Hello,

We sell bench equipment from a catalogue to schools, test labs and small workshops. Customers keep asking for a small robot that can work beside people without a fence, so we want a white six-axis collaborative arm with a two-finger gripper, on a round pedestal. Typical jobs are feeding a small machine, or pushing a plug in and out for a life test. We expect to sell 1,000 a year at a middle price: well under a factory robot, but no toy.

It should carry 5 kg, tool included, at 700 mm reach, return within 0.1 mm, and turn each joint at 180° a second. Base, forearm and tool need a full turn either way. The gripper should take parts 75 mm wide and grip with a settable force up to 60 N. One person lifts the arm with its gripper, so 15 kg at most. The pedestal should raise it by at least 380 mm and stand within a 225 mm circle.

It must hold its pose when the power fails, and know that pose after a two-month school holiday. Rooms reach 40 °C. No cables should hang along the arm. A distributor must be able to change one failed joint with hand tools. ISO 10218-1 applies.

Our control box gives 24 V at 20.8 A, a second 24 V line of 1.8 A, and two RS-485 pairs. Its safety relay cuts both supplies. Its leads end in a 3-pole and a 6-pole round plug. Tools fit ISO 9409-1-50-4-M6 and a 12-pin M12 socket with 24 V at 1.8 A. Our bench plates have five M5 threads on a 110 mm circle, 60° apart, with the sixth place empty at the back.

We have a general metal and plastics workshop with assembly benches, and the usual suppliers for castings, forgings, mouldings, sheet work, extrusions, finishing, electronics and drive parts.

Regards,
Product manager

**Design reasoning**

**What 700 mm and 0.1 mm ask of the joints**

I start with the skeleton. The upper arm is 284.5 mm with a 53.5 mm offset, the forearm 342.5 with 77.5, and the tool face lies 76 forward of the wrist axis and 97 below it. Stretched straight, that is 289.5 + 351.2 + 123.2 = 764 mm from shoulder to tool face, so 700 mm is a working reach with the elbow still a little bent. The offsets let the forearm fold down in front of the upper arm.

At 764 mm, a tenth of a millimetre is 27 seconds of arc. A planetary gear with 3 minutes of backlash would let the tool wander by 0.67 mm. I therefore use strain wave reducers, which have almost no play, come with a crossed roller bearing that can carry the next link, and leave a hole through the middle for wires.

The shoulder is the hard case. The payload alone gives 5 × 9.81 × 0.764 = 37 N m. With links and drives I estimate 70 N m, and 77 if the gripper comes on top of the 5 kg. I size for 77. The elbow then sees about 40 N m. The wrist sees 4.2 kg in the pads, 268 mm from J5: 11 N m, or about 13 with gripper and wrist.

**Three joint sizes**

Each joint has its own motor. Motors in the base with belts would lighten the arm, but belts can't follow a forearm that rolls a full turn either way.

At 180° a second an output makes 30 rpm. With the flexspline held, a 100:1 gear gives 101:1, so the motors turn at 3,030 rpm. At an efficiency of 0.65:

- J1 and J2, size 20: 1.25 N m × 101 × 0.65 = 82 N m from the motor. The reducer allows 64 on average and 107 for starts and stops.
- J3 and J4, size 17: 52 from the motor, 51 and 70 from the reducer.
- J5 and J6, size 14: 16 from the motor, 14 and 36 from the reducer.

J3 needs 40 of its 51, and J5 13 of its 14. J4 carries little more than J5 does. J6 could hold 4.2 kg some 0.34 m off its axis. J1 lifts nothing. It only accelerates an estimated 5 kg m², and 64 N m brings that to full speed in about a quarter of a second.

J2 doesn't quite fit: it is within its motor and its peak, but over the 64. A size 25 reducer would cure it. That unit is 110 mm across, against 90, and the 94 mm arm would grow to about 114 at the shoulder. I keep size 20, and the controller limits the average torque of a cycle.

A spring-applied brake on each rotor holds 101 times its own torque: 111, 61 and 25 N m, more than any pose asks. When one closes at speed in a power cut, I estimate up to 171 N m at J1 and J2. That figure sizes the joints between the pieces.

**A drive that comes out in one piece**

To make a joint replaceable, I build it as a closed module: motor housing, motor, reducer, brake, encoder and drive board. It is greased, wired and tested on the bench. It slides into its link and is held by twelve M3 screws, eight in the small size. The output flange is 6 mm smaller than the screw circle, so a key reaches those screws past it. At J6 the flange has to be wider, and scallops free the screws near zero. In the large size, twelve screws at 3.3 kN on an 84 mm circle hold 12 × 3.3 × 0.11 × 42 = 183 N m by friction. That is thin against an estimated 171: a closing brake has to be measured, and more dowels added beside the one if it gives more.

The next link fits over the output flange. A flange with axial screws would need openings in the shell, so I use radial ones: thirteen M6 cone-point set screws, or seven M5 at J5. Their seats lie 0.4 mm lower than the threads, so the screws pull the link down onto a ledge. A key sets the angle. A sprung silver band covers the screws.

**Bent, hollow links**

The five links are hollow and bent, and must be smooth outside. Milling can't reach round the bends. Carbon shells would be lighter, but laying up 5,000 a year by hand doesn't suit a middle price. At this volume gravity die casting in A356 round a sand core pays for its moulds. It asks for draft, a sensible parting line and walls of 3 mm. The inside of the upper arm's first bend is thicker, because the load turns the corner there. Only the mouths and the small holes are machined. A wall of 3 or 4 mm is too thin for an M6 thread, so each link gets a bonded 6061 end ring, which is simple turned work.

Housings, flanges and shafts are turned, with holes and flats milled; no tooling is worth buying for one or two thousand. Shafts and output flanges are 7075. The motors, reducers, brakes, bearings, seals and connectors are bought.

**Base and pedestal**

The base foot takes the five M5 on 110 mm. At 7.1 kN each they hold 5 × 7.1 × 0.11 × 55 = 215 N m, above the 171. The pedestal is a 158.75 mm tube with a 3.175 mm wall, welded between two laser-cut rings, with a bolted plate on top. Under 77 N m the tube's bending lowers the tool by 0.07 mm.

**The gripper**

A plain slide for each finger would be short, perhaps 25 mm, with the grip 100 mm away. It would jam at a friction of 25 / (2 × 100) = 0.125. A parallelogram on pins has no such trouble. A flat motor turns an M6 screw, and a brass crosshead moves 21 mm and swings both outer knuckles. The pads open to 85 mm. I estimate 30 N of grip at 0.6 A and 75 N at 1.5 A, within the socket's 1.8 A. The screw locks itself, so the grip stays when the power goes.

**Wires, and memory over the holidays**

Two power wires, a brake wire and an RS-485 cable run from board to board through an 8.5 mm tube in each joint. They are loose and tied at both ends, so a full turn is spread over the length between. A slack turn in each link lets a module be drawn out as far as its plug. The second 24 V line feeds only the brakes, so a falling arm driving its motors can't hold them open. Only the short lead from tool socket to gripper is outside, and both its ends turn together.

The encoder keeps counting rotor turns on a small cell: 6.5 mAh / 2.5 µA = 2,600 hours, or 108 days.

**Assembly**

The pedestal is welded and the base bolted down. Then, link by link: plug in the module and slide it in, tighten its screws, set the key, plug in the next link, push it on, drive the set screws and spring the band over them. The tool board is plugged in the open and the tool flange closes over it. The gripper goes on last. Then the zeros are set. Service runs the same way backwards.

**Check against the brief**

- 5 kg at 700 mm: met by the drives' ratings at all joints but J5, as long as J2 averages no more than 64 N m over a cycle. At J5 it isn't shown: 13 N m of 14 rests on estimated masses, which must be worked out from the parts. If they come out higher, its average needs a limit too. Missed as a permanent hold at full stretch, where J2 needs 70 N m, or 77 with the load in the gripper's pads, against 64. Question to the buyer: must it carry 5 kg out there without a pause? Then J2 needs the size 25 reducer, and the shoulder gets thicker, heavier and dearer. Whether the motor, with its 82 N m, bears 77 for long in a 40 °C room must be tested too.
- Reach: met, 764 mm to the tool face.
- 0.1 mm: to be tested.
- 180° a second: missed in the heaviest moves, otherwise to be tested. The motors are wound for it, but one large motor at rated torque and full speed takes 21 A, slightly more than the box gives, so the heaviest moves must be slower. Question to the buyer: is that acceptable, or can the box get a stronger supply, up to the 30 A that the arm's power socket bears?
- Full turns: met at J1, J4 and J6, ±360°. There are no hard stops; software guards the wires. After a flat cell, though, a zero mark looks the same a full turn away, and the wires could be overwound. These joints need a stop that spans both turns, or a turn indicator.
- Gripper: opening met, 84.6 mm at the pad tips. 60 N to be tested.
- Arm with gripper: 13.0 kg by the mass budget, to be weighed. With the pedestal, 16.2.
- Pedestal: met, 425 mm high and 200 across, against 380 and 225. It must be bolted to the floor: loose, it resists tipping with 21.2 × 9.81 × 0.1 = 21 N m against 77.
- Holding without power: met by brake rating, 111, 61 and 25 N m against 77, 40 and 13.
- Two months off: met by a new cell's capacity, 108 days against 62. Whether an aged one keeps the three fifths it needs has to be tested warm. After a flat cell each joint is guided to its zero mark.
- 40 °C: to be tested. The cell bears 85 °C.
- No hanging cables: met, apart from the gripper's lead.
- Joint change with hand tools: to be tested by a distributor.
- Control box, tool face, tool socket and bench plate: met, with 3- and 6-pole sockets, four M6 on 50 mm, two 1.5 A pins a pole, and five M5 holes on 110 mm. Six brakes opening together at 0.3 A take all of the 1.8 A line, so the boards must open them in turn: 0.3 + 5 × 1.8 / 24 = 0.68 A.
- ISO 10218-1: missed so far, for want of a safe speed limit and stop. Collisions are sensed from motor current, which is cheaper and coarser than torque sensors. Stretched out, with J2, J3 and J5 turning the same way, the tool face moves at 3.14 × (0.764 + 0.474 + 0.123) = 4.3 m/s. Beside people the arm needs a two-channel speed limit and collision stop, set by contact forces measured against ISO/TS 15066; jobs there will run slower, since speed and moving mass set the first blow before any sensor answers. Each joint has a single encoder, on its rotor, so one fault there could blind drive and limit alike. A second measurement of each joint's speed, a second channel that checks it and its way to the box's safety relay have to be worked out. So have safe limits of travel, and a way to free someone held by the braked arm. If motor current proves too coarse for the stop, torque sensors must go in as well.
- Price: not costed; drives and castings must be quoted before release.

One more weak spot is life. For 10,000 hours at 2,000 rpm the reducers are rated at only 52, 31 and 10 N m, so an arm always worked at full load wears out sooner: J5 at 13 N m after 10,000 × (10 / 13)³ = 4,550 hours. Question to the buyer: how many must it last? For more, J5 needs a larger reducer or a planned exchange, and so do J3 at 40 N m beyond 4,650 hours and J2 at 64 beyond 5,360.

**A fast arm with no fence**

The model that follows has none of these changes yet. What ISO 10218-1 still asks holds up its release; the reducers and the supply wait for the buyer's answers, and so do the moulds of all five links, since each meets J2, J3 or J5. No link's mould is ordered before the second channel is worked out and the contact forces are measured, since second encoders or torque sensors would need room at every joint.

design.py (build123d, millimetres) builds the pieces and their assembly, and ends with product, the parts list, where each made piece names the folder of its shop programs. Its other words: bodies: what moves as one, the first standing still; joins: how the copies of a body hold; joints: a tree, each at 0 in the pose drawn; loops: pins that close a linkage; couples: gears, screws, belts and cables; cables: drawn only; order: each copy with the way it comes from, and how far; show: about six seconds of the product at work; stands: false if it is held, hung or bolted down; mounted: what a wall, door or bench holds; carries: the load of its use; yearly: how many are made in a year; spec: the ratings, loads, sizes and flows of such a product; drives: what moves each axis; tools: tool points with their payload; tolerances: datums, sizes and fits that matter, by piece. Part 1 of 3:

FILE: design.py
"""Six-axis collaborative arm (5 kg, 700 mm reach) with a two-finger gripper, on a round pedestal."""

import functools
import math
from dataclasses import dataclass
from typing import NamedTuple

from build123d import *


# ---------------------------------------------------------------- axes

SHOULDER_HEIGHT = 267
UPPER_ARM, UPPER_OFFSET = 284.5, 53.5
FOREARM, FORE_OFFSET = 342.5, 77.5
WRIST_OFFSET, FLANGE_DROP = 76, 97
RANGES = ((-360, 360), (-118, 120), (-225, 11), (-360, 360), (-97, 180), (-360, 360))
POSE = (-12, -6, -76, 0, 82, -8)
SPEED = 180  # degrees a second, every joint
RATIO, EFFICIENCY = 101, 0.65  # a 100 : 1 gear with its flexspline held
PAYLOAD_KG = 5  # tool and work together

# ---------------------------------------------------------------- common sizes

PITCH = {2: 0.4, 2.5: 0.45, 3: 0.5, 4: 0.7, 5: 0.8, 6: 1}  # ISO 261 coarse
CLEAR = {2: 2.4, 2.5: 2.9, 3: 3.4, 4: 4.5, 5: 5.5, 6: 6.6}  # ISO 273 medium
SINK = 2.24  # head of an ISO 10642 screw, in diameters
FIT = 0.04  # comes off a pilot
CLOSE_FIT = 0.02  # comes off a pilot that centres the wave generator
SLIDE_FIT = 0.06  # comes off a link's pilot (H7/f7), and off a square that slides
HARD_COAT = 0.04  # hard anodising; half of it grows outward
PRESS = 0.02  # comes off the hole for a pin
BOND = 0.06  # comes off a turned seat that is bonded
EDGE = 0.4  # lead-in chamfer
UP = (Align.CENTER, Align.CENTER, Align.MIN)
DOWN = (Align.CENTER, Align.CENTER, Align.MAX)
FLIP = Rot(180, 0, 0)
SCREWS = {  # all but those of the plastic covers are set with thread locker
    "Pedestal screw": ("ISO7380", 5, 14), "Base screw": ("ISO4762", 5, 12), "Column screw": ("ISO4762", 4, 12), "Block screw": ("ISO4762", 3, 12),
    "Socket screw": ("ISO4762", 2, 6), "Plate screw": ("ISO4762", 2, 8), "Board screw": ("ISO4762", 2.5, 5), "Reducer screw": ("ISO4762", 3, 30),
    "Output screw": ("ISO4762", 3, 14), "Wrist output screw": ("ISO4762", 3, 12), "Radial screw": ("ISO4027", 6, 8), "Wrist radial screw": ("ISO4027", 5, 8),
    "Band screw": ("ISO7380", 3, 6), "Wrist band screw": ("ISO7380", 3, 4), "Ring screw": ("ISO10642", 3, 6), "Tool board screw": ("ISO4762", 2.5, 10),
    "Frame screw": ("ISO10642", 3, 12), "Coupling screw": ("ISO7380", 6, 12), "Cover screw": ("ISO4762", 2.5, 6),
    "Module screw": ("ISO4762", 2.5, 20), "Grease plug": ("ISO4026", 3, 3),
}
# Cap screws of class 12.9, tightened to 2 N m (M3, 3.3 kN) and 3.5 (M4, 4.4 kN); set screws of 45H, to 3 N m (M6, 2.2 kN) and 1.8 (M5, 1.6 kN).
BLACK_SCREWS = ("Reducer screw", "Module screw", "Output screw", "Wrist output screw", "Column screw", "Radial screw", "Wrist radial screw", "Cover screw")
ZINC_SCREWS = ("Base screw", "Pedestal screw")  # class 10.9, tightened to 7 N m (7.1 kN) and 5.5 (5.4 kN); all others are A2-70

# ---------------------------------------------------------------- joint modules
# A module's z runs along its axis toward the output, from the face on which the reducer sits.

HOUSING_WALL, HOUSING_FLOOR = 4, 3
PILOT_HEIGHT = 2
LEAD_ROOM, NOTCH_DEPTH = 3, 7  # for the phase leads: behind the windings, and in the bearing plate, from the stator's outside
PLATE_THICK = 4
BEARING_BORE, BEARING_OD, BEARING_WIDTH = 17, 26, 5  # 6803
BEARING_SHOULDER, BEARING_LIP, BEARING_BOSS, LIP_THICK = 19.5, 22, 31, 1.5
JOURNAL = BEARING_BORE + 0.01  # m5
FRONT_BEARING_Z = -3
WASHER_HEIGHT = 1.4
SHAFT_BORE, SHAFT_NOSE = 11, 14
SQUARE_BORE, SQUARE_LEAD = 14.5, 0.3  # in wave generator and brake disc, and its lead-in
SHAFT_SQUARE, SHAFT_CORNERS = SQUARE_BORE - SLIDE_FIT - HARD_COAT, 16.8  # before the coat; bearings and hub pass the corners freely
JOURNAL_LEAD = 0.6  # taper from the corners up to a journal
CIRCLIP_GROOVE, CIRCLIP_SLOT = 13.4, 1.1  # DIN 471, 14 x 1
SNAP_GROOVE, SNAP_SLOT = 16.4, 1.3  # snap ring SW 17: leads the wave generator's thrust into the rear bearing
CAM_WIDTH, CAM_HUB = 6, 23
CAM_SQUARE, CAM_PRESS = 10, 6  # lengths in the wave generator: the square is 4 deep in it before the press seat begins
FLEX_FLANGE = 3
SEAL_OD, SEAL_WIDTH, NOSE_ROOM = 20, 3, 17
TUBE_HUB, TUBE_HUB_D, TUBE_STOP = 6, 14, 1  # of the output flange
HEAD_WAY = 6  # room that an M3 cap screw needs on its way in
BOLT_GRIP = 23  # the most that the reducer's screws clamp
KEY_WIDTH, KEY_LENGTH, KEY_SEAT, KEY_FLOOR = 5, 12, 2.5, 1  # parallel key DIN 6885 A, half in the output flange and half in the end ring; metal under its end
KEYWAY_DEPTH, KEYWAY_CORNER = 3.8, 1.6  # in the end ring
LEDGE_THICK = 4
SEAT_DRILL = 2  # clears the tip of a radial screw
DRAW = 0.4  # the flange's cone seats lie so far below the radial screws: each point bears on its seat's upper flank, and draws the ledge down
MARK_D, MARK_DEPTH, MARK_RISE = 1.5, 1.5, 1.8  # a joint's zero mark, and its height over the edge
TUBE_OD, TUBE_WALL, TUBE_SEAT, TUBE_MOUTH = 9.525, 0.5, 9.6, 8.5
TUBE_TAIL, BUSH_BORE, BUSH_FLANGE = 2, 9.8, 14.5  # the tube's far end runs in a bush in the drive board
DOWEL_D, DOWEL_LENGTH = 2.5, 10
BRAKE_FLANGE = 2.5
PILLAR_ANGLES = (0, 120, 240)
BRAKE_PLUG_ANGLE, CELL_ANGLE, CELL_D, CELL_THICK = -30, 28, 9.5, 2  # under the drive board; cell MS920T
GAP_PAD = 8, 22, 5  # between the bridge and the back of the brake
BOARD_THICK, BOARD_HOLE = 1.6, 13
ENCODER_OD, ENCODER_THICK, READER_RADIUS = 29, 2.5, 11.5
NECK_LENGTH, NECK_WALL = 3.5, 0.6  # a harness connector's slit neck, which a tie draws onto the wires
SPLICE_PILLAR, SPLICE_STUD, SPLICE_SCREWS, SPLICE_BACK = 20, 5, 30, 6  # the in-line socket stands on two pillars
BAND_THICK, BAND_GAP = 0.76, 0.4
BAND_PRELOAD, LINER_PRELOAD = 10, 3  # degrees that a band or its liner is rolled further than it sits


class Connector(NamedTuple):
    """A keyed, latching socket and its plug. They stand on z = 0, with the poles along x."""

    name: str
    poles: str
    length: float
    width: float
    socket: float  # height of the socket
    height: float  # and of the mated pair
    pitch: float
    pin: float  # hole in the board
    hood: float = 0  # an angled plug reaches so far past the socket toward +y, where its wires leave
    neck: float = 0  # bore of its strain relief
    sideways: bool = False  # the wires leave at its +x end

    level = property(lambda c: (c.socket + c.height) / 2)  # of an angled plug's wires
    reach = property(lambda c: c.width / 2 + c.hood)


HARNESS = Connector("Harness", "2 power poles 30 A and 6 signal poles 2 A", 20, 7, 8, 16, pitch=7, pin=1.8, hood=3.5, neck=6.4)
WRIST_HARNESS = Connector("Wrist harness", "2 power poles 15 A and 6 signal poles 2 A", 15, 6, 4, 11, pitch=5, pin=1.5, hood=2, neck=5.6)
MOTOR = Connector("Motor", "3 poles 30 A", 22, 6.5, 8, 17, pitch=7.5, pin=1.8)
WRIST_MOTOR = Connector("Wrist motor", "3 poles 10 A", 15, 5.5, 6, 13, pitch=5, pin=1.3)
BRAKE = Connector("Brake", "2 poles 2 A", 6, 4.5, 6, 8, pitch=2, pin=0.8)
TOOL_LEAD = Connector("Tool lead", "12 poles 2 A", 11, 4.5, 2.5, 5.5, pitch=1.5, pin=0.6, hood=1)
GRIP_LEAD = Connector("Gripper lead", "4 poles 2 A", 6, 4.5, 2.5, 5, pitch=2, pin=0.7, hood=1)
GRIP_MOTOR = Connector("Gripper motor", "8 poles 2 A", 10, 4.5, 2.5, 5, pitch=2, pin=0.7, hood=1)
CONNECTORS = HARNESS, WRIST_HARNESS, MOTOR, WRIST_MOTOR, BRAKE, TOOL_LEAD, GRIP_LEAD, GRIP_MOTOR
STRAIGHT_HARNESS = HARNESS._replace(name="Straight harness", hood=0)  # for the same socket, where the room lies behind the board
# These lead the wires off along the board's rim, so that they can bend back inside the motor housing's diameter and pass the link's seat with it.
INLET, WRIST_INLET = HARNESS._replace(name="Inlet", hood=0, sideways=True), WRIST_HARNESS._replace(name="Wrist inlet", hood=0, sideways=True)
INLET_PLUGS = STRAIGHT_HARNESS, INLET, INLET, INLET, WRIST_INLET, WRIST_INLET  # J1 to J6


@dataclass(frozen=True)
class Size:
    """One of the three joint sizes."""

    name: str
    frame: int  # the reducer's catalogue size
    skin: float  # diameter of the arm at this joint
    flange: float  # thickness of the motor housing's flange
    reducer: float
    liner: float  # sheet between the reducer and the silver band
    bolt_circle: float
    bolts: int
    ring_top: float  # top of the crossed roller bearing's outer ring
    port_z: float  # its grease port, which has a plug at the bottom; the band's screw goes in over that
    spline: float  # diameter of the circular spline
    spline_top: float
    output_circle: float
    output_screws: int
    web: float  # thickness of the output flange
    skirt: float  # and how far it reaches down round the circular spline
    end_ring: float
    cross_screw: str  # the radial screws in it
    stator: float
    stack: float
    windings: float
    stator_bore: float
    rotor_bore: float
    brake: float
    brake_thick: float
    harness: Connector
    plug_radius: float
    motor_plug: Connector
    phase_wire: float  # outside diameter: 2.5, 1.5 and 0.5 mm2
    motor_nm: float
    motor_amps: float  # at that torque, wound for 3030 rpm at 24 V
    brake_nm: float
    life_nm: float  # the reducer's rating for 10,000 hours at 2000 rpm
    lasting_nm: float  # its limit for the average torque
    peak_nm: float  # and for starts and stops

    teeth = property(lambda s: s.frame * 2.54)  # pitch diameter
    pilot = property(lambda s: s.spline - 2)
    housing = property(lambda s: s.stator + 2 * HOUSING_WALL)
    ring_bore = property(lambda s: s.spline + 4.2)
    port_depth = property(lambda s: (s.reducer - s.ring_bore) / 2)
    cam_z = property(lambda s: s.spline_top - 1.5 - CAM_WIDTH)
    output = property(lambda s: s.bolt_circle - HEAD_WAY)  # the output flange leaves the reducer's screws free at every angle
    skirt_z = property(lambda s: s.spline_top - s.skirt)
    web_top = property(lambda s: s.spline_top + s.web)
    cross_z = property(lambda s: s.spline_top + (s.web - 1) / 2)  # the radial screws
    key_z = property(lambda s: s.skirt_z + KEY_FLOOR + KEY_LENGTH / 2)
    keyway_top = property(lambda s: s.key_z + KEY_LENGTH / 2 + 0.5)
    module_seat = property(lambda s: SCREWS["Module screw"][2] - s.flange + 0.3)
    bolt_seat = property(lambda s: min(s.ring_top, BOLT_GRIP - s.flange))
    face = property(lambda s: s.web_top + 1)  # where the next link begins
    socket = property(lambda s: s.skin - 8)  # in that link, for its end ring
    stack_top = property(lambda s: -HOUSING_FLOOR - 1 - (s.windings - s.stack) / 2)
    back = property(lambda s: -HOUSING_FLOOR - 1 - s.windings - LEAD_ROOM)
    brake_z = property(lambda s: s.back - PLATE_THICK)
    rear_bearing_z = property(lambda s: s.brake_z + LIP_THICK)
    encoder_z = property(lambda s: s.brake_z - s.brake_thick - 0.5)
    pillar = property(lambda s: s.brake_thick + 2)
    pillar_circle = property(lambda s: s.stator - 4)
    notch = property(lambda s: (NOTCH_DEPTH - s.stator / 2, s.motor_plug.length + 2))  # x of its floor, and its width
    board = property(lambda s: s.stator + 4)
    board_z = property(lambda s: s.brake_z - BRAKE_FLANGE - s.pillar)
    tube_ends = property(lambda s: (s.board_z - TUBE_TAIL, s.web_top + TUBE_HUB - TUBE_STOP))
    continuous_nm = property(lambda s: min(s.lasting_nm, s.motor_nm * RATIO * EFFICIENCY))
    peak_amps = property(lambda s: round(s.motor_amps * s.peak_nm / (s.motor_nm * RATIO * EFFICIENCY)))


LARGE = Size("Large", 20, skin=94, flange=4, reducer=90, liner=1.21, bolt_circle=84, bolts=12, ring_top=20.5, port_z=17, spline=70, spline_top=29,
             output_circle=62, output_screws=16, web=8, skirt=5.5, end_ring=91, cross_screw="Radial screw",
             stator=70, stack=18, windings=28, stator_bore=51, rotor_bore=40, brake=56, brake_thick=16, harness=HARNESS, plug_radius=23, motor_plug=MOTOR, phase_wire=3,
             motor_nm=1.25, motor_amps=21, brake_nm=1.1, life_nm=52, lasting_nm=64, peak_nm=107)
MEDIUM = Size("Medium", 17, skin=86, flange=4, reducer=80, liner=1.9, bolt_circle=74, bolts=12, ring_top=19, port_z=15.5, spline=60, spline_top=26.5,
              output_circle=54, output_screws=16, web=8, skirt=3.5, end_ring=83, cross_screw="Radial screw",
              stator=60, stack=18, windings=27, stator_bore=43, rotor_bore=33, brake=48, brake_thick=14, harness=HARNESS, plug_radius=22, motor_plug=MOTOR, phase_wire=2.4,
              motor_nm=0.8, motor_amps=13.5, brake_nm=0.6, life_nm=31, lasting_nm=51, peak_nm=70)
SMALL = Size("Small", 14, skin=75, flange=6, reducer=70, liner=0, bolt_circle=64, bolts=8, ring_top=16.5, port_z=12, spline=50, spline_top=23.5,
             output_circle=44, output_screws=8, web=6, skirt=3.5, end_ring=73, cross_screw="Wrist radial screw",
             stator=50, stack=8, windings=16, stator_bore=35, rotor_bore=26, brake=40, brake_thick=10, harness=WRIST_HARNESS, plug_radius=17, motor_plug=WRIST_MOTOR, phase_wire=1.6,
             motor_nm=0.25, motor_amps=4.2, brake_nm=0.25, life_nm=10, lasting_nm=14, peak_nm=36)
SIZES = (LARGE, LARGE, MEDIUM, MEDIUM, SMALL, SMALL)  # J1 to J6

# ---------------------------------------------------------------- links
# A link's frame: x forward, y left, z up with all joints at zero. The shoulder and upper arm have their origin on J2,
# the elbow on J3, the forearm and wrist on J5.

WALL = 3
CREASE_PAD = 7  # thickens the upper arm's wall inward where it bends away from J2's collar
RIM, LAP, LAP_GAP, LAP_LAND = 10, 10, 0.3, 2  # length of a module's seat; length, play and centring land of a bonded lap
J1_FACE, J2_FACE, J3_FACE, J4_FACE, J5_FACE = 154, 80, 66, 167, -2  # far edge of each silver ring, along its axis
TOOL_LENGTH = 27
WRIST_BAND, WRIST_BAND_ANGLE, SUNK_BORE = 15, 108, SMALL.reducer + 0.2
CROSSOVER = 80  # the elbow link joins the forearm's barrel this far below J3
WRIST_BALL_Y, WRIST_TOP, WRIST_TOP_ROUND, FACING_D = 21, 37, 11, SMALL.skin + 3
WRIST_CREASE, WRIST_BLEND = (60, 34, 10), 6  # a point where the tube meets the barrel, and the blend there
CAP_Y, CAP_D, CAP_THICK, CAP_HOLE = 51, 41, 2, 30
CAP_PLACE = Pos(0, CAP_Y, 0) * Rot(-90, 0, 0)


def seat(size, face, axis, mark):
    """A module's place in its link: face is the middle of the ring's far edge, mark the side with the grease port."""
    return Location(Plane(Vector(face) - Vector(axis) * size.face, x_dir=mark, z_dir=axis))


def polar(radius, angle):
    return radius * math.cos(math.radians(angle)), radius * math.sin(math.radians(angle))


# Where each module sits in the link before its axis, and where its output lies in the link after it.
SEATS = (
    seat(LARGE, (0, 0, J1_FACE), (0, 0, 1), (1, 0, 0)) * Rot(0, 0, 110),
    seat(LARGE, (0, J2_FACE, 0), (0, 1, 0), (0, 0, -1)),
    seat(MEDIUM, (UPPER_OFFSET, J3_FACE, UPPER_ARM), (0, 1, 0), (0, 0, 1)) * Rot(0, 0, -40),
    seat(MEDIUM, (FORE_OFFSET, 0, -J4_FACE), (0, 0, -1), (0, 1, 0)) * Rot(0, 0, 30),
    seat(SMALL, (0, J5_FACE, 0), (0, 1, 0), (-1, 0, 0)),
    seat(SMALL, (WRIST_OFFSET, 0, TOOL_LENGTH - FLANGE_DROP), (0, 0, -1), (-1, 0, 0)) * Rot(0, 0, -180 / SMALL.bolts),
)
OUTLETS = (
    seat(LARGE, (0, 0, J1_FACE - SHOULDER_HEIGHT), (0, 0, 1), (1, 0, 0)),
    seat(LARGE, (0, J2_FACE, 0), (0, 1, 0), (0, 0, 1)),
    seat(MEDIUM, (0, J3_FACE, 0), (0, 1, 0), (FORE_OFFSET, 0, -CROSSOVER)),
    seat(MEDIUM, (0, 0, FOREARM - J4_FACE), (0, 0, -1), (0, -1, 0)),
    seat(SMALL, (0, J5_FACE, 0), (0, 1, 0), (1, 0, 0)),
    seat(SMALL, (0, 0, TOOL_LENGTH), (0, 0, -1), (1, 0, 0)),
)
CLOCKS = (0, 0, 270, 0, 180, 90)  # turns each bearing plate, brake and board so that the inlet plug faces its harness


def mouth(place, z, size):
    return tuple((place * Pos(0, 0, z)).position), size.skin / 2


# Each link is a tube from mouth to mouth. A corner: its place; the half widths across the bend, and in its plane before and after;
# how far its inside and its outside are rounded.
SHOULDER_WAY = (
    mouth(OUTLETS[0], LARGE.face, LARGE),
    ((0, -8, 0), 48.5, 41, 47, 12, 47),
    mouth(SEATS[1], -LARGE.flange, LARGE),
)
UPPER_ARM_WAY = (
    mouth(OUTLETS[1], LARGE.face, LARGE),
    ((0, 103, 0), 47, 47, 20, 6, 42),
    ((0, 97, 115), 45, 26, 49, 12, 46),
    ((0, 4, 108), 42, 39, 45, 17, 33),
    ((2, -7, 228), 42, 39, 39, 12, 34),
    ((47, -34, UPPER_ARM), 43, 34, 43, 6, 53),
    mouth(SEATS[2], -MEDIUM.flange, MEDIUM),
)
ELBOW_WAY = (
    mouth(OUTLETS[2], MEDIUM.face, MEDIUM),
    ((0, 89, 0), 43, 43, 20, 8, 44),
    ((FORE_OFFSET, 83, -CROSSOVER), 42, 24, 45, 12, 37),
    ((FORE_OFFSET, 0, -CROSSOVER), 43, 40, 43, 10, 40),
    mouth(SEATS[3], -MEDIUM.flange, MEDIUM),
)
FOREARM_WAY = (
    mouth(OUTLETS[3], MEDIUM.face, MEDIUM),
    ((0, 0, 147), 43, 43, 28, 12, 30),
    ((0, -68, 123), 39, 21, 26, 22, 39),
    ((0, -66, 0), 38, 29, 38, 10, 30),
    mouth(SEATS[4], SMALL.face - WRIST_BAND, SMALL),
)
WRIST_WAY = (
    ((0, -40, 0), SMALL.skin / 2),
    ((0, WRIST_BALL_Y, 0), SMALL.skin / 2, SMALL.skin / 2, 35, 6, 43),
    ((WRIST_OFFSET, 0, 0), 31),
)

# ---------------------------------------------------------------- base and pedestal

STAND_HEIGHT, STAND_D = 425, 200
STAND_TUBE, STAND_TUBE_WALL = 158.75, 3.175
STAND_FOOT, STAND_FLANGE, STAND_PLATE = 9.53, 6.35, 7.94  # plate thicknesses
STAND_OPENING, STAND_CIRCLE = 140, 180
FLOOR_BOLTS = 6, 50  # how many, and the angle of the first
VENT_D, VENT_ANGLE, VENT_DROP = 5, 25, 12  # in the tube, under the flange
STAND_SCREW_ANGLES = [pair + side for pair in (90, 270) for side in (-15, 15)]
FOOT_D, FOOT_THICK, FOOT_CIRCLE, FOOT_SINK = 126, 8, 110, 3.5
FOOT_ANGLES = (-120, -60, 0, 60, 120)
COLUMN_SCREW_ANGLES, COLUMN_SINK = range(-150, 151, 30), 4.2  # the twelfth place is taken by the connector block's screws
COLUMN_PIN_D, COLUMN_PIN_LENGTH, COLUMN_PIN_ANGLES = 4, 16, (75, 255)  # spring pins ISO 8752
COLUMN_TOP = J1_FACE - LARGE.face - LARGE.flange
BLOCK_X, BLOCK_Z, BLOCK_WIDTH, BLOCK_HEIGHT, INLET_Y = -54, 26, 56, 28, 15
WIRE_WAY_D, WIRE_WAY_ANGLES = 13, (160, 200)  # in the column, behind the two sockets
INLET_FLANGE, INLET_THICK, INLET_SCREWS = 22, 2.5, 17  # square flange of the three panel sockets

# ---------------------------------------------------------------- tool end, in the frame of J6's output

TOOL_FACE = SMALL.face + TOOL_LENGTH
ISO_CIRCLE, ISO_WIDE_CIRCLE, ISO_RECESS, ISO_DEPTH, ISO_PIN = 50, 63, 31.5, 6.2, 6  # ISO 9409-1-50-4-M6, and two threads of the 63 pattern
ISO_POSITION = 0.02  # tolerance zone of the pin's hole and of the centring, in tool flange and coupling
TOOL_SCREW_CIRCLE, TOOL_SCREW_SINK = 58, 3.5
TOOL_PILOT, SCALLOP_D, SCALLOP_ROOT = 64, 22, 55  # J6's output flange; within 8 degrees of zero its scallops lay the reducer's screws free
TOOL_ROOM, TOOL_LEDGE, TOOL_VAULT, TOOL_CEILING = 52, TOOL_FACE - 12, 43, TOOL_FACE - 9
TOOL_BOARD_D, TOOL_SPACER, TOOL_LEAD_HOLE = 50, 4, 10
TOOL_INLET, TOOL_OUTLET = Pos(0, 16) * Rot(0, 0, 180), Pos(-14, -9) * Rot(0, 0, -90)  # sockets on the tool board
TOOL_FLAT, TOOL_SOCKET_Z = 35.5, TOOL_FACE - 14.5
PLUG_NUT_D, PLUG_NUT_FLUTES = 14.5, 24
TIE_HEADS = (0, 75), (-150, -95)  # two ties end to end: the angle of each head, and the lean of its tail
TIED_CORD, TIE_EYE = (42.5, 125), 9  # radius and angle of the plug's cord in the cable tie, and the tie's bend round it

# ---------------------------------------------------------------- gripper: z from the tool face to the fingertips, y the way it opens

COUPLING_D, COUPLING_THICK = 76, 6
FRAME_THICK, LINK_THICK, LINK_PLAY = 24, 12, 0.2
PIN_D = 4
OUTER_PIVOT, INNER_PIVOT = (35, 64), (20, 79)
KNUCKLE = 55
FINGER_REACH, FINGER_LENGTH = 27, 59  # from the finger's outer joint to the pad's face, and to the tip
PAD_THICK, PAD_LENGTH, PAD_WIDTH, PAD_CORNER = 3, 34, 22, 2  # 50 Shore A
TOE_IN, OVERTRAVEL = 0.3, 2  # the pads lean in by so many degrees, and close so far past touching, for the play of pins and screw
OPENING, GRIP = 85, 20
LEVER, LEVER_ANGLE, LEVER_BALL = 26, 20, 8  # inner arm of the outer knuckle
CROSSHEAD_WIDTH, CROSSHEAD_HEIGHT, CROSSHEAD_ROOT = 27, 15, 8.5
NUT_WIDTH, NUT_LENGTH = 10, 25  # the long thread keeps the crosshead from rocking
GRIP_MOTOR_D, GRIP_MOTOR_TOP, GRIP_MOTOR_SCREWS, LEAD_SCREW_D, LEAD_SCREW_LENGTH = 35, 36, 20, 6, 54
LEAD_TIP_D, LEAD_TIP_LENGTH = 4.5, 6  # the screw's plain end
FRAME_TOP, STEADY_Z = 98, 93  # two pins steady that end and stop the crosshead
COVER_SCREWS = [(side * y, z) for y, z in ((31, 28), (38, 55), (38, 73)) for side in (-1, 1)]
COVER_WALL, COVER_SEAT = 2, 2
# A cover's rows: z, half width and height of its side wall, half width and height of its face.
COVER_ROWS = ((4, 39.5, 9, 28, 20), (30, 47.5, 9, 36, 25.5), (56, 53, 10, 43, 28), (80, 51, 12, 44, 27), (104, 46, 13, 40, 22.5))
COVER_RIM = ((0, 56), (7, 57), (7.5, 74), (14, 87), (17, 103))  # x, z of the opening for the knuckles
COVER_ENDS = ((32, COVER_RIM[-1][1]), (32, COUPLING_THICK + 1))  # the end at the coupling leans, for draft
COVER_TIP, COVER_TIP_WIDTH, COVER_TIP_ROUND = 101.5, 44, 9  # the closed end at the fingers
COVER_SCOOP = 7  # slope of the arched scoop round each knuckle's opening; it is flat, for a hollow one would not draw
FENCE_Y, FENCE_Z, FENCE_THICK, FENCE_GAP = 28, (10, 82.5), 1.3, 5  # the front cover's rib round the board, open only for the lead
LEAD_Z, LEAD_NECK = 30, 10
GRIP_BOARD_SIZE, GRIP_BOARD_Z, GRIP_BOARD_HOLES = (52, 44), 59, [(-22, -18), (22, -18), (0, 18)]
GRIP_INLET, GRIP_OUTLET = Pos(-21, -10) * Rot(0, 0, 90), Pos(0, -17) * Rot(0, 0, 180)  # sockets on the gripper board
GRIP_PILLAR, GRIP_STUD = 5, 5  # the stud ends inside the cheek

FINGER_JOINT = (INNER_PIVOT[0] - OUTER_PIVOT[0], INNER_PIVOT[1] - OUTER_PIVOT[1])


def swing(gap):
    """The knuckles' angle from the gripper's axis at this gap between the pads."""
    return math.degrees(math.asin((gap / 2 + FINGER_REACH - OUTER_PIVOT[0]) / KNUCKLE))


def crosshead_z(gap):
    return OUTER_PIVOT[1] + polar(LEVER, swing(gap) - LEVER_ANGLE)[1]


FRAME_FLOOR = math.floor(crosshead_z(-OVERTRAVEL) - CROSSHEAD_HEIGHT / 2)

# ---------------------------------------------------------------- ways of building


class Holes(NamedTuple):
    """A pattern of like holes; each place's z points out of the piece."""

    name: str
    places: list
    d: float
    depth: float
    kind: str = "drill"  # or tap, ream, flat (a flat bottom)
    sink: float = 0  # diameter of a 90 degree countersink
    blind: bool = False

    core = property(lambda h: round(h.d - PITCH[h.d], 2))  # tap drill
    core_depth = property(lambda h: h.depth + 3 * PITCH[h.d])


def drill(patterns):
    for holes in patterns:
        with Locations(*holes.places):
            with Locations((0, 0, 0.5)):
                Cylinder(holes.d / 2, holes.depth + 0.5, align=DOWN, mode=Mode.SUBTRACT)
            if holes.kind == "tap":
                Cylinder(holes.core / 2, holes.core_depth, align=DOWN, mode=Mode.SUBTRACT)
            if holes.sink:
                with Locations((0, 0, 0.1)):
                    Cone(1, holes.sink / 2 + 0.1, holes.sink / 2 - 0.9, align=DOWN, mode=Mode.SUBTRACT)


def spaced(count, start=0.0):
    return [start + 360 * k / count for k in range(count)]


def circle_of(diameter, z, angles, down=False):
    """Places on a bolt circle, facing up or down."""
    return [Pos(*polar(diameter / 2, angle), z) * (FLIP if down else Pos()) for angle in angles]


def round_about(diameter, z, angles):
    """Places on a cylinder, facing outward."""
    return [Rot(0, 0, angle) * Pos(diameter / 2, 0, z) * Rot(0, 90, 0) for angle in angles]


def contour(profile):
    """A half section given as corners (diameter, z) or (diameter, z, chamfer), as points (radius, z)."""
    corners, points = [Vector(row[0] / 2, row[1]) for row in profile], []
    for k, (row, here) in enumerate(zip(profile, corners)):
        neighbours = corners[k - 1], corners[(k + 1) % len(corners)]
        points += [here + (other - here).normalized() * row[2] for other in neighbours] if len(row) > 2 else [here]
    return [(point.X, point.Y) for point in points]


def turn(profile, mode=Mode.ADD):
    with BuildSketch(Plane.XZ) as half:
        Polygon(*contour(profile), align=None)
    revolve(half.sketch, Axis.Z, mode=mode)


def ring(outside, inside, z0, z1, mode=Mode.ADD):
    turn([(inside, z0), (outside, z0), (outside, z1), (inside, z1)], mode)


def rounded(corners):
    """A flat outline through corners (x, y, radius)."""
    with BuildSketch() as outline:
        Polygon(*[corner[:2] for corner in corners], align=None)
        for x, y, radius in corners:
            if radius:
                fillet(outline.vertices().sort_by_distance((x, y, 0))[0], radius)
    return outline.sketch


def tube_sections(way, wall=0.0, pad=0.0, count=24):
    """Rings of points along a way, wall inside its skin: one at each mouth and seven round each corner. pad: more wall on the inside of the first corner."""
    nodes = [Vector(row[0]) for row in way]
    legs = [(b - a).normalized() for a, b in zip(nodes, nodes[1:])]
    spokes = [Vector(1, 0, 0).rotate(Axis((0, 0, 0), legs[0]), angle) for angle in spaced(count, 37)]

    def opening(k):
        axis = Vector(*map(round, legs[k]))
        return [nodes[k] + (s - (axis + legs[k]) * (s.dot(axis) / (1 + axis.dot(legs[k])))) * (way[k][1] - wall) for s in spokes]

    mitres, blends = [opening(0)], []
    for node, a, b, (_, across, before, after, inner, outer) in zip(nodes[1:], legs, legs[1:], way[1:]):
        side, sine, half = a.cross(b).normalized(), a.cross(b).length, (a + b).normalized()
        outward = [s.dot(a.cross(side)) for s in spokes]
        tip = (a * (after - wall) - b * (before - wall)) / sine
        mitres.append([node + side * (s.dot(side) * (across - wall)) + tip * c - a * (pad * min(c, 0)) for s, c in zip(spokes, outward)])
        blends.append([inner + (outer - inner) * ((1 + c) / 2) ** 2 - wall * c * sine / (1 + a.dot(b)) for c in outward])
        spokes, pad = [s - half * (2 * s.dot(half)) for s in spokes], 0
    mitres.append(opening(-1))

    def reach(line, blend, to_mouth):
        """How far a rounding runs along a line of the skin; it eases off before a mouth."""
        return line.normalized() * (blend / (1 + (blend / (0.92 * line.length)) ** 6) ** (1 / 6) if to_mouth else blend)

    def corner(k, t):
        points = []
        for before, here, after, blend in zip(*mitres[k : k + 3], blends[k]):
            a, b = reach(before - here, blend, k == 0), reach(after - here, blend, k == len(blends) - 1)
            weight = (b.normalized() - a.normalized()).length
            points.append(here + (a * (1 - t) ** 2 + b * t**2) / ((1 - t) ** 2 + weight * t * (1 - t) + t**2))
        return points

    return [[mitres[0]], *([corner(k, step / 6) for step in range(7)] for k in range(len(blends))), [mitres[-1]]]


def loop(points):
    """A smooth closed curve through the points, as four quarters."""
    step, twice = len(points) // 4, points * 2
    ways = [(twice[k + 1] - twice[k - 1]) * (2 / 3) - (twice[k + 2] - twice[k - 2]) / 12 for k in range(0, len(points) + 1, step)]
    return [Edge.make_spline(twice[k * step : (k + 1) * step + 1], ways[k : k + 2], parameters=list(range(step + 1)), scale=False) for k in range(4)]


@functools.cache
def tube(way, wall=0.0, pad=0.0):
    """The solid skin of a link, or with wall the room in it: lofted round the corners, ruled between them."""
    groups = [[loop(points) for points in group] for group in tube_sections(way, wall, pad)]
    corners = [face for group in groups[1:-1] for face in Shell.make_loft(map(Wire, group)).faces()]
    legs = [Face.make_surface_from_curves(*ends) for a, b in zip(groups, groups[1:]) for ends in zip(a[-1], b[0])]
    return Solid(Shell([Face(Wire(groups[0][0])), Face(Wire(groups[-1][0])), *corners, *legs]))


# ---------------------------------------------------------------- hole patterns


def reducer_places(size, z):
    return circle_of(size.bolt_circle, z, spaced(size.bolts, 180 / size.bolts))


def module_screw_places(size, z):
    """Four screws of its own keep the reducer on the motor housing while the module is out of its link."""
    return circle_of(size.bolt_circle, z, spaced(4, 360 / size.bolts))


def port_place(size, depth=0.0):
    return round_about(size.reducer - 2 * depth, size.port_z, [0])


def housing_dowel(size, z):
    return circle_of(size.bolt_circle, z, [90])


def output_places(size, z):
    return circle_of(size.output_circle, z, spaced(size.output_screws, 180 / size.output_screws))


def output_dowel(size, z):
    return circle_of(size.output_circle, z, [0])


def cross_places(size, diameter, shift=0.0):
    """The radial screws lie between the output's screws; those that the link itself would hide from a driver are left out."""
    return round_about(diameter, size.cross_z + shift, [angle for angle in spaced(size.output_screws) if 45 <= angle <= 315])


def key_place(size):
    """On the floor of the output flange's keyway, on the side without radial screws."""
    return round_about(size.output - 2 * KEY_SEAT, size.key_z, [0])[0]


def zero_marks(joints, diameter, z):
    """With a joint at zero, its mark stands in line with the grease port. That picks the rotor's turn (3.6 degrees, over 2 mm at the mark), and the encoder gives the rest."""
    ports = [(OUTLETS[joint].inverse() * SEATS[joint]).x_axis.direction for joint in joints]
    return Holes("zero marks", round_about(diameter, z, [math.degrees(math.atan2(port.Y, port.X)) for port in ports]), MARK_D, MARK_DEPTH, blind=True)


def splice_places(z, tool=False):
    """The two screws of the in-line socket, or of the tool board."""
    return circle_of(SPLICE_SCREWS, z, spaced(2, 0 if tool else 90))


def harness_places(size):
    """On a drive board: the inlet, whose wires leave along the rim, and the outlet, whose wires leave toward the tube."""
    return [Pos(0, side * size.plug_radius, BOARD_THICK) for side in (1, -1)]


def motor_plug_place(size):
    """Under a drive board's rim, beside the brake."""
    return Pos(-(size.brake + size.motor_plug.width + 1) / 2, 0, 0) * Rot(0, 0, 90) * FLIP


def brake_plug_place(size):
    return Rot(0, 0, BRAKE_PLUG_ANGLE) * Pos(size.brake / 2 + 4, 0, 0) * Rot(0, 0, 90) * FLIP


def cell_place(size):
    return Pos(*polar(size.board / 2 - 6, CELL_ANGLE))


def plate_places(size, z):
    return circle_of(size.stator + HOUSING_WALL, z, spaced(4, 45), down=True)


def pillar_places(size, z):
    return circle_of(size.pillar_circle, z, PILLAR_ANGLES, down=True)


def wrist_band_place(diameter):
    return round_about(diameter, SMALL.cross_z, [WRIST_BAND_ANGLE])[0]


def inlet_places(z=0.0):
    return [Pos(x * INLET_SCREWS / 2, y * INLET_SCREWS / 2, z) for x in (-1, 1) for y in (-1, 1)]


def rim_holes(joint):
    """What a link has for the module of this joint."""
    size, at = SIZES[joint], SEATS[joint]
    return [
        Holes("reducer screws", [at * place for place in reducer_places(size, -size.flange)], 3, 8.5, "tap"),
        Holes("dowel", [at * place for place in housing_dowel(size, -size.flange)], DOWEL_D + 0.1, DOWEL_LENGTH - 1 - size.flange, blind=True),
    ]


# ---------------------------------------------------------------- links

WAYS = (SHOULDER_WAY, UPPER_ARM_WAY, ELBOW_WAY, FOREARM_WAY, WRIST_WAY)
FOREARM_HOLES = [Holes("way to the grease plug", [SEATS[4] * place for place in round_about(SMALL.skin + 1, SMALL.port_z, [0])], CLEAR[3], WALL + 1)]


def wrist_body(wall):
    """Ball, tube and barrel of the wrist, or with wall the room in them."""
    radius, foot = SMALL.skin / 2 - wall, (SEATS[5] * Pos(0, 0, -SMALL.flange)).position.Z
    with BuildPart() as barrel:  # it swells toward its middle, for draft
        turn([(0, foot), (2 * radius, foot), (2 * radius + 1.2, 0), (2 * radius, WRIST_TOP - wall), (0, WRIST_TOP - wall)])
        fillet(barrel.edges().sort_by(Axis.Z)[-1], WRIST_TOP_ROUND - wall)
    with BuildPart() as body:
        add(tube(WRIST_WAY, wall))
        split(bisect_by=Plane.ZX.offset(J5_FACE + wall), keep=Keep.TOP)
        split(bisect_by=Plane.ZX.offset(CAP_Y - wall), keep=Keep.BOTTOM)
        add(Pos(WRIST_OFFSET, 0, 0) * Rot(0, 0, 150) * barrel.part)
        if not wall:
            fillet(body.edges().filter_by(GeomType.BSPLINE).sort_by_distance(WRIST_CREASE)[0], WRIST_BLEND)
            with Locations(CAP_PLACE):  # the cap's seat
                Cylinder(CAP_D / 2, 2 * WALL, align=DOWN)
    return body.part


@functools.cache
def link_skin(link):
    """Links count from 0, the shoulder, to 4, the wrist."""
    return wrist_body(0) if WAYS[link] is WRIST_WAY else tube(WAYS[link])


@functools.cache
def link_room(link, stock=0.0):
    """The hollow of a link: a collar with the end ring's socket at one mouth, a rim with the module's seat at the other."""
    near, far = SIZES[link], SIZES[link + 1]
    pad = CREASE_PAD if WAYS[link] is UPPER_ARM_WAY else 0
    with BuildPart() as room:
        add(wrist_body(WALL) if WAYS[link] is WRIST_WAY else tube(WAYS[link], WALL, pad))
        with Locations(OUTLETS[link] * Pos(0, 0, near.face - 1)):
            Cylinder(near.skin / 2 + 0.8, LAP + 1, align=UP, mode=Mode.SUBTRACT)
            Cylinder(near.socket / 2 - 0.8 * stock, LAP + 1.5, align=UP)
        with Locations(SEATS[link + 1] * Pos(0, 0, -far.flange - RIM)):
            Cylinder(far.skin / 2 + 1.5, RIM + far.ring_top + far.flange, align=UP, mode=Mode.SUBTRACT)
            with Locations((0, 0, -0.5)):
                Cylinder(far.housing / 2 - stock, RIM + 3, align=UP)
            if WAYS[link] is FOREARM_WAY:  # J5's reducer lies sunk behind its narrow band
                with Locations((0, 0, RIM + stock)):
                    Cylinder(SUNK_BORE / 2 - stock, far.ring_top + far.flange, align=UP)
        if WAYS[link] is WRIST_WAY:
            with Locations(CAP_PLACE):
                Cylinder(CAP_HOLE / 2, 4 * WALL)
    return room.part


def link_shell(link):
    near, far = SIZES[link], SIZES[link + 1]
    with BuildPart() as shell:
        add(link_skin(link))
        add(link_room(link), mode=Mode.SUBTRACT)
        for face, bore in ((OUTLETS[link] * Pos(0, 0, near.face) * FLIP, near.socket), (SEATS[link + 1] * Pos(0, 0, -far.flange), far.housing)):  # lead-ins
            with Locations(face):
                Cone(bore / 2 - 1, bore / 2 + EDGE, EDGE + 1, align=DOWN, mode=Mode.SUBTRACT)
        if WAYS[link] is WRIST_WAY:  # the facing cut runs out into the wrist's tube
            with Locations(SEATS[link + 1] * Pos(0, 0, -SMALL.flange)):
                Cylinder(FACING_D / 2, RIM, align=UP, mode=Mode.SUBTRACT)
        drill(rim_holes(link + 1))
        if WAYS[link] is FOREARM_WAY:
            drill(FOREARM_HOLES)
    return shell.part


def make_shoulder():
    return link_shell(0)


def make_upper_arm():
    return link_shell(1)


def make_elbow():
    return link_shell(2)


def make_forearm():
    return link_shell(3)


def make_wrist():
    return link_shell(4)


def make_wrist_cap():
    with BuildPart() as cap:
        skirt = CAP_HOLE - 1.2  # the hole is as cast
        turn([(0, 0), (skirt - 2.7, 0), (skirt - 2.5, -WALL), (skirt - 0.2, -WALL), (skirt, 0), (CAP_D, 0), (CAP_D - 0.1, CAP_THICK), (0, CAP_THICK)])
        fillet(cap.edges().sort_by(Axis.Z)[-1], 1.2)
    return cap.part


def end_ring_profile(size):
    low, land, lap, bore, ledge = size.skirt_z, size.socket - FIT, size.socket - LAP_GAP, size.socket - 6, size.output_circle + HEAD_WAY + 1
    ledge_top = size.keyway_top + LEDGE_THICK
    return [(size.output, low, 0.6), (size.end_ring, low, EDGE), (size.end_ring, size.face), (land, size.face), (land, size.face + LAP_LAND), (lap, size.face + LAP_LAND + EDGE),
            (lap, size.face + LAP, 0.8), (bore, size.face + LAP, EDGE), (bore, ledge_top), (ledge, ledge_top, EDGE), (ledge, size.web_top), (size.output, size.web_top)]


def cross_screw_places(size):
    """Each is screwed in until its point bears; its top then lies under the band."""
    _, d, length = SCREWS[size.cross_screw]
    tip_depth = (d - cone_tip(d)) / 2 - DRAW
    return cross_places(size, size.output + 2 * (length - tip_depth))


def end_ring_holes(size):
    wall, d = (size.end_ring - size.output) / 2, SCREWS[size.cross_screw][1]
    return [
        Holes("radial screws", cross_places(size, size.end_ring), d, wall + 2 * PITCH[d], "tap"),
        zero_marks([joint for joint in range(len(WAYS)) if SIZES[joint] is size], size.end_ring, size.skirt_z + MARK_RISE),
        *[Holes("band screw", [wrist_band_place(size.end_ring)], 3, wall + 1, "tap")] * (size is SMALL),
    ]


def ring_keyway(size):
    with BuildSketch() as keyway:
        with Locations((size.output / 2 + KEYWAY_DEPTH, 0)):
            RectangleRounded(size.output / 2, KEY_WIDTH + FIT, KEYWAY_CORNER, align=(Align.MAX, Align.CENTER))
    return keyway.sketch


def make_end_ring(size):
    with BuildPart() as end_ring:
        turn(end_ring_profile(size))
        extrude(ring_keyway(size), amount=size.keyway_top, mode=Mode.SUBTRACT)  # blind, so that it shuts the key in
        drill(end_ring_holes(size))
    return end_ring.part


def band_sizes(size):
    """Bore, thickness, the two edges and the screw's height. J5's narrow band rides on the wrist's end ring, the others on their liners."""
    if size is SMALL:
        return size.end_ring, BAND_THICK, size.face - WRIST_BAND + BAND_GAP, size.face - BAND_GAP, size.cross_z
    return size.reducer + 2 * size.liner, BAND_THICK, BAND_GAP - size.flange, size.face - BAND_GAP, size.port_z


def liner_sizes(size):
    """The liner hugs the reducer, and carries the band clear of the turning end ring."""
    return size.reducer, size.liner, -size.flange, size.ring_top + 2, size.port_z


def make_band(bore, thick, z0, z1, screw_z):
    with BuildPart() as band:
        ring(bore + 2 * thick, bore, z0, z1)
        with Locations((-bore / 2, 0, z0)):  # seam
            Box(6, BAND_GAP, z1 - z0, align=UP, mode=Mode.SUBTRACT)
        drill([Holes("band screw", round_about(bore + 2 * thick, screw_z, [0]), CLEAR[3], thick + 1)])
    return band.part


# ---------------------------------------------------------------- made pieces of a module


def motor_housing_profile(size):
    lip = FRONT_BEARING_Z + BEARING_WIDTH + WASHER_HEIGHT
    pilot, body, bore, floor = size.pilot - CLOSE_FIT, size.housing - FIT, size.stator + BOND, -HOUSING_FLOOR
    return [(bore, size.back, EDGE), (body, size.back, EDGE), (body, -size.flange), (size.reducer, -size.flange, EDGE), (size.reducer, 0, EDGE),
            (pilot, 0), (pilot, PILOT_HEIGHT, EDGE), (BEARING_BOSS, PILOT_HEIGHT), (BEARING_BOSS, lip + LIP_THICK, EDGE), (BEARING_LIP, lip + LIP_THICK),
            (BEARING_LIP, lip), (BEARING_OD + 0.01, lip), (BEARING_OD + 0.01, floor, EDGE), (size.stator - 3, floor), (size.stator - 3, size.stack_top), (bore, size.stack_top)]


def motor_housing_holes(size):
    return [
        Holes("reducer screws", reducer_places(size, 0), CLEAR[3], size.flange),
        Holes("module screws", module_screw_places(size, 0), 2.5, size.flange + 1, "tap"),
        Holes("dowel", housing_dowel(size, 0), DOWEL_D - PRESS, size.flange, "ream"),
        Holes("bearing plate screws", plate_places(size, size.back), 2, 5, "tap"),
    ]


def make_motor_housing(size):
    with BuildPart() as housing:
        turn(motor_housing_profile(size))
        drill(motor_housing_holes(size))
    return housing.part


def rotor_shaft_profile(size, groove=True):
    (cam_seat, cam_top), (_, brake_end) = shaft_squares(size)
    tail, nose = size.encoder_z - ENCODER_THICK, size.spline_top + SEAL_WIDTH + 0.3
    hub, hub_end, collar, rear = size.rotor_bore - BOND, size.stack_top - size.stack, size.stack_top + 1.5, size.rear_bearing_z + BEARING_WIDTH
    circlip = [(CIRCLIP_GROOVE, cam_top), (CIRCLIP_GROOVE, cam_top + CIRCLIP_SLOT), (SHAFT_NOSE, cam_top + CIRCLIP_SLOT)]
    snap_ring = [(d, size.rear_bearing_z - below) for d, below in ((JOURNAL, SNAP_SLOT), (SNAP_GROOVE, SNAP_SLOT), (SNAP_GROOVE, 0), (JOURNAL, 0))]
    cone = [(SHAFT_CORNERS, cam_top - (SHAFT_CORNERS - SHAFT_NOSE) / 2), (SHAFT_NOSE, cam_top)]  # leads the wave generator onto the square, and turns the free rotor into line
    return [(SHAFT_BORE, tail), (SHAFT_NOSE, tail, EDGE), (SHAFT_NOSE, size.encoder_z), (SHAFT_CORNERS, size.encoder_z, 2 * EDGE), (SHAFT_CORNERS, brake_end),
            (JOURNAL, brake_end + JOURNAL_LEAD), *(snap_ring if groove else []), (JOURNAL, rear),
            (BEARING_SHOULDER, rear), (BEARING_SHOULDER, hub_end), (hub, hub_end, EDGE), (hub, size.stack_top), (size.rotor_bore + 3, size.stack_top),
            (size.rotor_bore + 3, collar), (BEARING_SHOULDER, collar), (BEARING_SHOULDER, FRONT_BEARING_Z), (JOURNAL, FRONT_BEARING_Z),
            (JOURNAL, cam_seat - JOURNAL_LEAD), (SHAFT_CORNERS, cam_seat), *cone, *(circlip if groove else []), (SHAFT_NOSE, nose, EDGE), (SHAFT_BORE, nose)]


def shaft_squares(size):
    """From and to: the square for the wave generator, and that for the brake disc."""
    cam_top = size.cam_z + CAM_WIDTH
    return (cam_top - CAM_SQUARE, cam_top), (size.encoder_z, size.brake_z - BRAKE_FLANGE + 0.5)


def make_rotor_shaft(size):
    with BuildPart() as shaft:
        turn(rotor_shaft_profile(size))
        for z0, z1 in shaft_squares(size):
            with BuildSketch(Plane.XY.offset(z0)):
                Circle(BEARING_BORE)
                Rectangle(SHAFT_SQUARE, SHAFT_SQUARE, mode=Mode.SUBTRACT)
            extrude(amount=z1 - z0, mode=Mode.SUBTRACT)
    return shaft.part


def bearing_plate_profile(size):
    rim, pilot, spigot, top = size.housing - 0.1, size.stator + BOND - CLOSE_FIT, size.back + PILOT_HEIGHT, size.rear_bearing_z + BEARING_WIDTH
    return [(BEARING_LIP, size.brake_z), (rim, size.brake_z, 0.2), (rim, size.back), (pilot, size.back), (pilot, spigot, EDGE), (BEARING_BOSS, spigot),
            (BEARING_BOSS, top), (BEARING_OD + 0.02, top, EDGE), (BEARING_OD + 0.02, size.rear_bearing_z), (BEARING_LIP, size.rear_bearing_z)]


def bearing_plate_holes(size):
    return [
        Holes("plate screws", plate_places(size, size.brake_z), CLEAR[2], PLATE_THICK),
        Holes("pillars", pillar_places(size, size.brake_z), 2.5, PLATE_THICK + PILOT_HEIGHT + 1, "tap"),
    ]


def make_bearing_plate(size):
    floor, width = size.notch
    with BuildPart() as plate:
        turn(bearing_plate_profile(size))
        with BuildSketch(Plane.XY.offset(size.brake_z)):  # the phase leads and their plug pass here
            with Locations((floor, 0)):
                Rectangle(3 * NOTCH_DEPTH, width, align=(Align.MAX, Align.CENTER))
        extrude(amount=PLATE_THICK + PILOT_HEIGHT, mode=Mode.SUBTRACT)
        drill(bearing_plate_holes(size))
    return plate.part


def output_flange_profile(size, tool=False):
    low, seal, top, stop = size.skirt_z, size.spline_top + SEAL_WIDTH, size.web_top + TUBE_HUB, size.tube_ends[1]
    rim = (TOOL_PILOT if tool else size.output) - SLIDE_FIT
    return [(size.spline, low, EDGE), (rim, low, EDGE), (rim, size.web_top, 0.6), (TUBE_HUB_D, size.web_top), (TUBE_HUB_D, top, EDGE), (TUBE_MOUTH, top), (TUBE_MOUTH, stop),
            (TUBE_SEAT, stop), (TUBE_SEAT, seal + 1, EDGE), (NOSE_ROOM, seal + 1), (NOSE_ROOM, seal), (SEAL_OD, seal), (SEAL_OD, size.spline_top, EDGE), (size.spline, size.spline_top)]


def tool_screw_places(z):
    return circle_of(TOOL_SCREW_CIRCLE, z, spaced(4, 22.5))


def tool_dowel(z):
    return circle_of(TOOL_SCREW_CIRCLE, z, [67.5])

def output_flange_holes(size, tool=False):
    """The last joint's flange takes the tool flange's screws and dowel in place of a link's."""
    rim, d = size.web + size.skirt, SCREWS[size.cross_screw][1]
    holes = [
        Holes("output screws", output_places(size, size.web_top), CLEAR[3], size.web),
        Holes("dowel", output_dowel(size, size.web_top), DOWEL_D - PRESS, size.web, "ream"),
        Holes("tool board screws" if tool else "socket pillars", splice_places(size.web_top, tool), 2.5, size.web + 1, "tap"),  # sealed by their thread locker
    ]
    if tool:
        return holes + [Holes("tool flange dowel", tool_dowel(size.web_top), DOWEL_D - PRESS, rim, "ream"), Holes("tool flange screws", tool_screw_places(size.web_top), 3, rim + 1, "tap")]
    return holes + [Holes("cone seats", cross_places(size, size.output, -DRAW), SEAT_DRILL, d / 2 + 0.5, sink=d, blind=True)]


def flange_keyway():
    """Seen on the rim, from the key's middle, with x down the joint's axis; it runs out at the top."""
    with BuildSketch() as keyway:
        with Locations((-KEY_LENGTH / 2, 0)):
            SlotOverall(2 * KEY_LENGTH, KEY_WIDTH - PRESS)  # P9
    return keyway.sketch


def scallop_places():
    return circle_of(SCALLOP_ROOT + SCALLOP_D, 0, spaced(SMALL.bolts))


def make_output_flange(size, tool=False):
    with BuildPart() as flange:
        turn(output_flange_profile(size, tool))
        if tool:
            with Locations(*scallop_places()):
                Cylinder(SCALLOP_D / 2, size.face, align=UP, mode=Mode.SUBTRACT)
        else:
            extrude(key_place(size) * flange_keyway(), amount=KEY_WIDTH, mode=Mode.SUBTRACT)
        drill(output_flange_holes(size, tool))
    return flange.part


def make_cable_tube(size):
    with BuildPart() as cable_tube:
        ring(TUBE_OD, TUBE_OD - 2 * TUBE_WALL, *size.tube_ends)
    return cable_tube.part


def make_tube_bush():
    """Bears the cable tube's far end, and leads the wires into it. Its flange lies under the board, and the tube's end keeps it there."""
    floor, top = TUBE_TAIL + 0.3, TUBE_TAIL + 1.4
    with BuildPart() as bush:
        turn([(BUSH_BORE, -0.8, EDGE), (BUSH_FLANGE, -0.8), (BUSH_FLANGE, 0), (BOARD_HOLE + 0.08, 0), (BOARD_HOLE + 0.08, BOARD_THICK), (BOARD_HOLE - 0.6, top),
              (TUBE_MOUTH - 0.5, top), (TUBE_MOUTH - 0.5, floor), (BUSH_BORE, floor)])
        fillet(bush.edges().group_by(Axis.Z)[-1].sort_by(SortBy.RADIUS)[0], 0.9)
    return bush.part


def make_drive_board(size):
    with BuildPart() as board:
        with BuildSketch():
            Circle(size.board / 2)
            Circle(BOARD_HOLE / 2, mode=Mode.SUBTRACT)
            with Locations(*[polar(size.pillar_circle / 2, angle) for angle in PILLAR_ANGLES]):
                Circle(2.7 / 2, mode=Mode.SUBTRACT)
            with GridLocations(2 * size.harness.pitch, 2 * size.plug_radius, 2, 2):
                Circle(size.harness.pin / 2, mode=Mode.SUBTRACT)
            with Locations(motor_plug_place(size).position), GridLocations(0, size.motor_plug.pitch, 1, 3):
                Circle(size.motor_plug.pin / 2, mode=Mode.SUBTRACT)
        extrude(amount=BOARD_THICK)
    return board.part


# ---------------------------------------------------------------- bought pieces of a module


def make_flexspline(size):
    with BuildPart() as hat:
        turn([(size.pilot, 0, 0.3), (size.reducer, 0), (size.reducer, FLEX_FLANGE), (size.teeth, FLEX_FLANGE), (size.teeth, size.spline_top - 1),
              (size.teeth - 1, size.spline_top - 1), (size.teeth - 1, FLEX_FLANGE - 0.5), (size.pilot, FLEX_FLANGE - 0.5)])
        ring(size.spline + 5.5, size.spline + 2.5, 0, 0.8, Mode.SUBTRACT)  # O-ring groove
        drill([
            Holes("screws", reducer_places(size, FLEX_FLANGE), CLEAR[3], FLEX_FLANGE),
            Holes("module screws", module_screw_places(size, FLEX_FLANGE), CLEAR[2.5], FLEX_FLANGE),
            Holes("dowel", housing_dowel(size, FLEX_FLANGE), DOWEL_D + 0.1, FLEX_FLANGE),
        ])
    return hat.part


def raceway(size, diameter):
    """The ring of crossed rollers, as a ridge on the inner ring in a groove of the outer."""
    middle = FLEX_FLANGE + 5
    return [(diameter, middle - 2.2), (diameter + 4.4, middle), (diameter, middle + 2.2)]


def make_roller_outer_ring(size):
    bore = size.ring_bore
    with BuildPart() as outer:
        turn([(bore, FLEX_FLANGE), (size.reducer, FLEX_FLANGE, 0.3), (size.reducer, size.ring_top, 0.3), (bore, size.ring_top), *raceway(size, bore)[::-1]])
        drill([
            Holes("screws", reducer_places(size, size.ring_top), CLEAR[3], size.ring_top),
            Holes("module screws", module_screw_places(size, size.ring_top), CLEAR[2.5], size.ring_top),
            Holes("their heads", module_screw_places(size, size.ring_top), 4.8, size.ring_top - size.module_seat),
            Holes("grease port", port_place(size), 3, size.port_depth + 0.1),
        ])
        if size.bolt_seat < size.ring_top:
            drill([Holes("heads", reducer_places(size, size.ring_top), 6.5, size.ring_top - size.bolt_seat)])
    return outer.part


def make_roller_inner_ring(size):
    rim, low, top = size.spline + 4, FLEX_FLANGE + 1, size.ring_top + 0.5
    with BuildPart() as inner:
        turn([(size.teeth + 3, low), (rim, low), *raceway(size, rim), (rim, top), (size.teeth + 3, top)])
    return inner.part


def make_circular_spline(size):
    low = size.ring_top + 0.5
    with BuildPart() as spline:
        turn([(size.teeth + 0.4, low), (size.spline - FIT, low), (size.spline - FIT, size.spline_top, 0.5), (size.teeth + 0.4, size.spline_top)])
        drill([Holes("screws", output_places(size, size.spline_top), 3, size.spline_top - low), Holes("dowel", output_dowel(size, size.spline_top), DOWEL_D + 0.1, 5)])
    return spline.part


def square_bore(mouth, length):
    """Cuts a square bore along z, with a lead-in at its mouth."""
    with BuildPart(mode=Mode.PRIVATE) as bore:
        for z, flare in ((mouth, 2 * SQUARE_LEAD), (mouth + SQUARE_LEAD, 0), (mouth + length, 0)):
            with BuildSketch(Plane.XY.offset(z)):
                Rectangle(SQUARE_BORE + flare, SQUARE_BORE + flare)
                Circle((JOURNAL - PRESS) / 2, mode=Mode.INTERSECT)
        loft(ruled=True)
    add(bore.part, mode=Mode.SUBTRACT)


def make_wave_generator(size):
    """It slides onto the shaft's square first; then its hub is pressed on the front bearing's journal, which centres it, down to the square's shoulder."""
    shoulder = shaft_squares(size)[0][0]
    low = shoulder - CAM_PRESS
    with BuildPart() as cam:
        with BuildSketch(Plane.XY.offset(size.cam_z)):
            Circle(size.teeth / 2 - 0.7)
        extrude(amount=CAM_WIDTH)
        turn([(JOURNAL - PRESS, low, EDGE), (CAM_HUB, low, EDGE), (CAM_HUB, size.cam_z), (0, size.cam_z), (0, shoulder), (JOURNAL - PRESS, shoulder)])
        square_bore(shoulder, CAM_SQUARE)
        for z in (size.cam_z, size.cam_z + CAM_WIDTH - 1):  # the flexible bearing's ball track
            ring(size.teeth - 3.5, size.teeth - 10, z, z + 1, Mode.SUBTRACT)
    return cam.part


def make_o_ring(size):
    with BuildPart() as o_ring:
        Torus(size.spline / 2 + 2, 0.5)
    return o_ring.part


def make_stator(size):
    with BuildPart() as stack:
        with BuildSketch(Plane.XY.offset(size.stack_top)):
            Circle(size.stator / 2)
            Circle(size.stator_bore / 2, mode=Mode.SUBTRACT)
            with PolarLocations((size.stator + size.stator_bore) / 4 - 1, 18):
                Rectangle(3.6, 3.4, mode=Mode.SUBTRACT)
        extrude(amount=-size.stack)
    return stack.part


def make_windings(size):
    overhang, low = (size.windings - size.stack) / 2, size.stack_top - size.stack
    with BuildPart() as windings:
        with BuildSketch(Plane.XY.offset(size.stack_top)):
            with PolarLocations((size.stator + size.stator_bore) / 4 - 1, 18):
                Rectangle(3.4, 3.2)
        extrude(amount=-size.stack)
        for z in (size.stack_top, low - overhang):
            ring(size.stator - 4.5, size.stator_bore + 1, z, z + overhang)
    return windings.part


def make_magnet_rotor(size):
    with BuildPart() as rotor:
        with BuildSketch(Plane.XY.offset(size.stack_top)):
            Circle(size.stator_bore / 2 - 0.6)
            Circle(size.rotor_bore / 2, mode=Mode.SUBTRACT)
            with PolarLocations(size.stator_bore / 2, 20):  # gaps between the magnets
                Rectangle(4.5, 0.8, mode=Mode.SUBTRACT)
        extrude(amount=-size.stack)
    return rotor.part
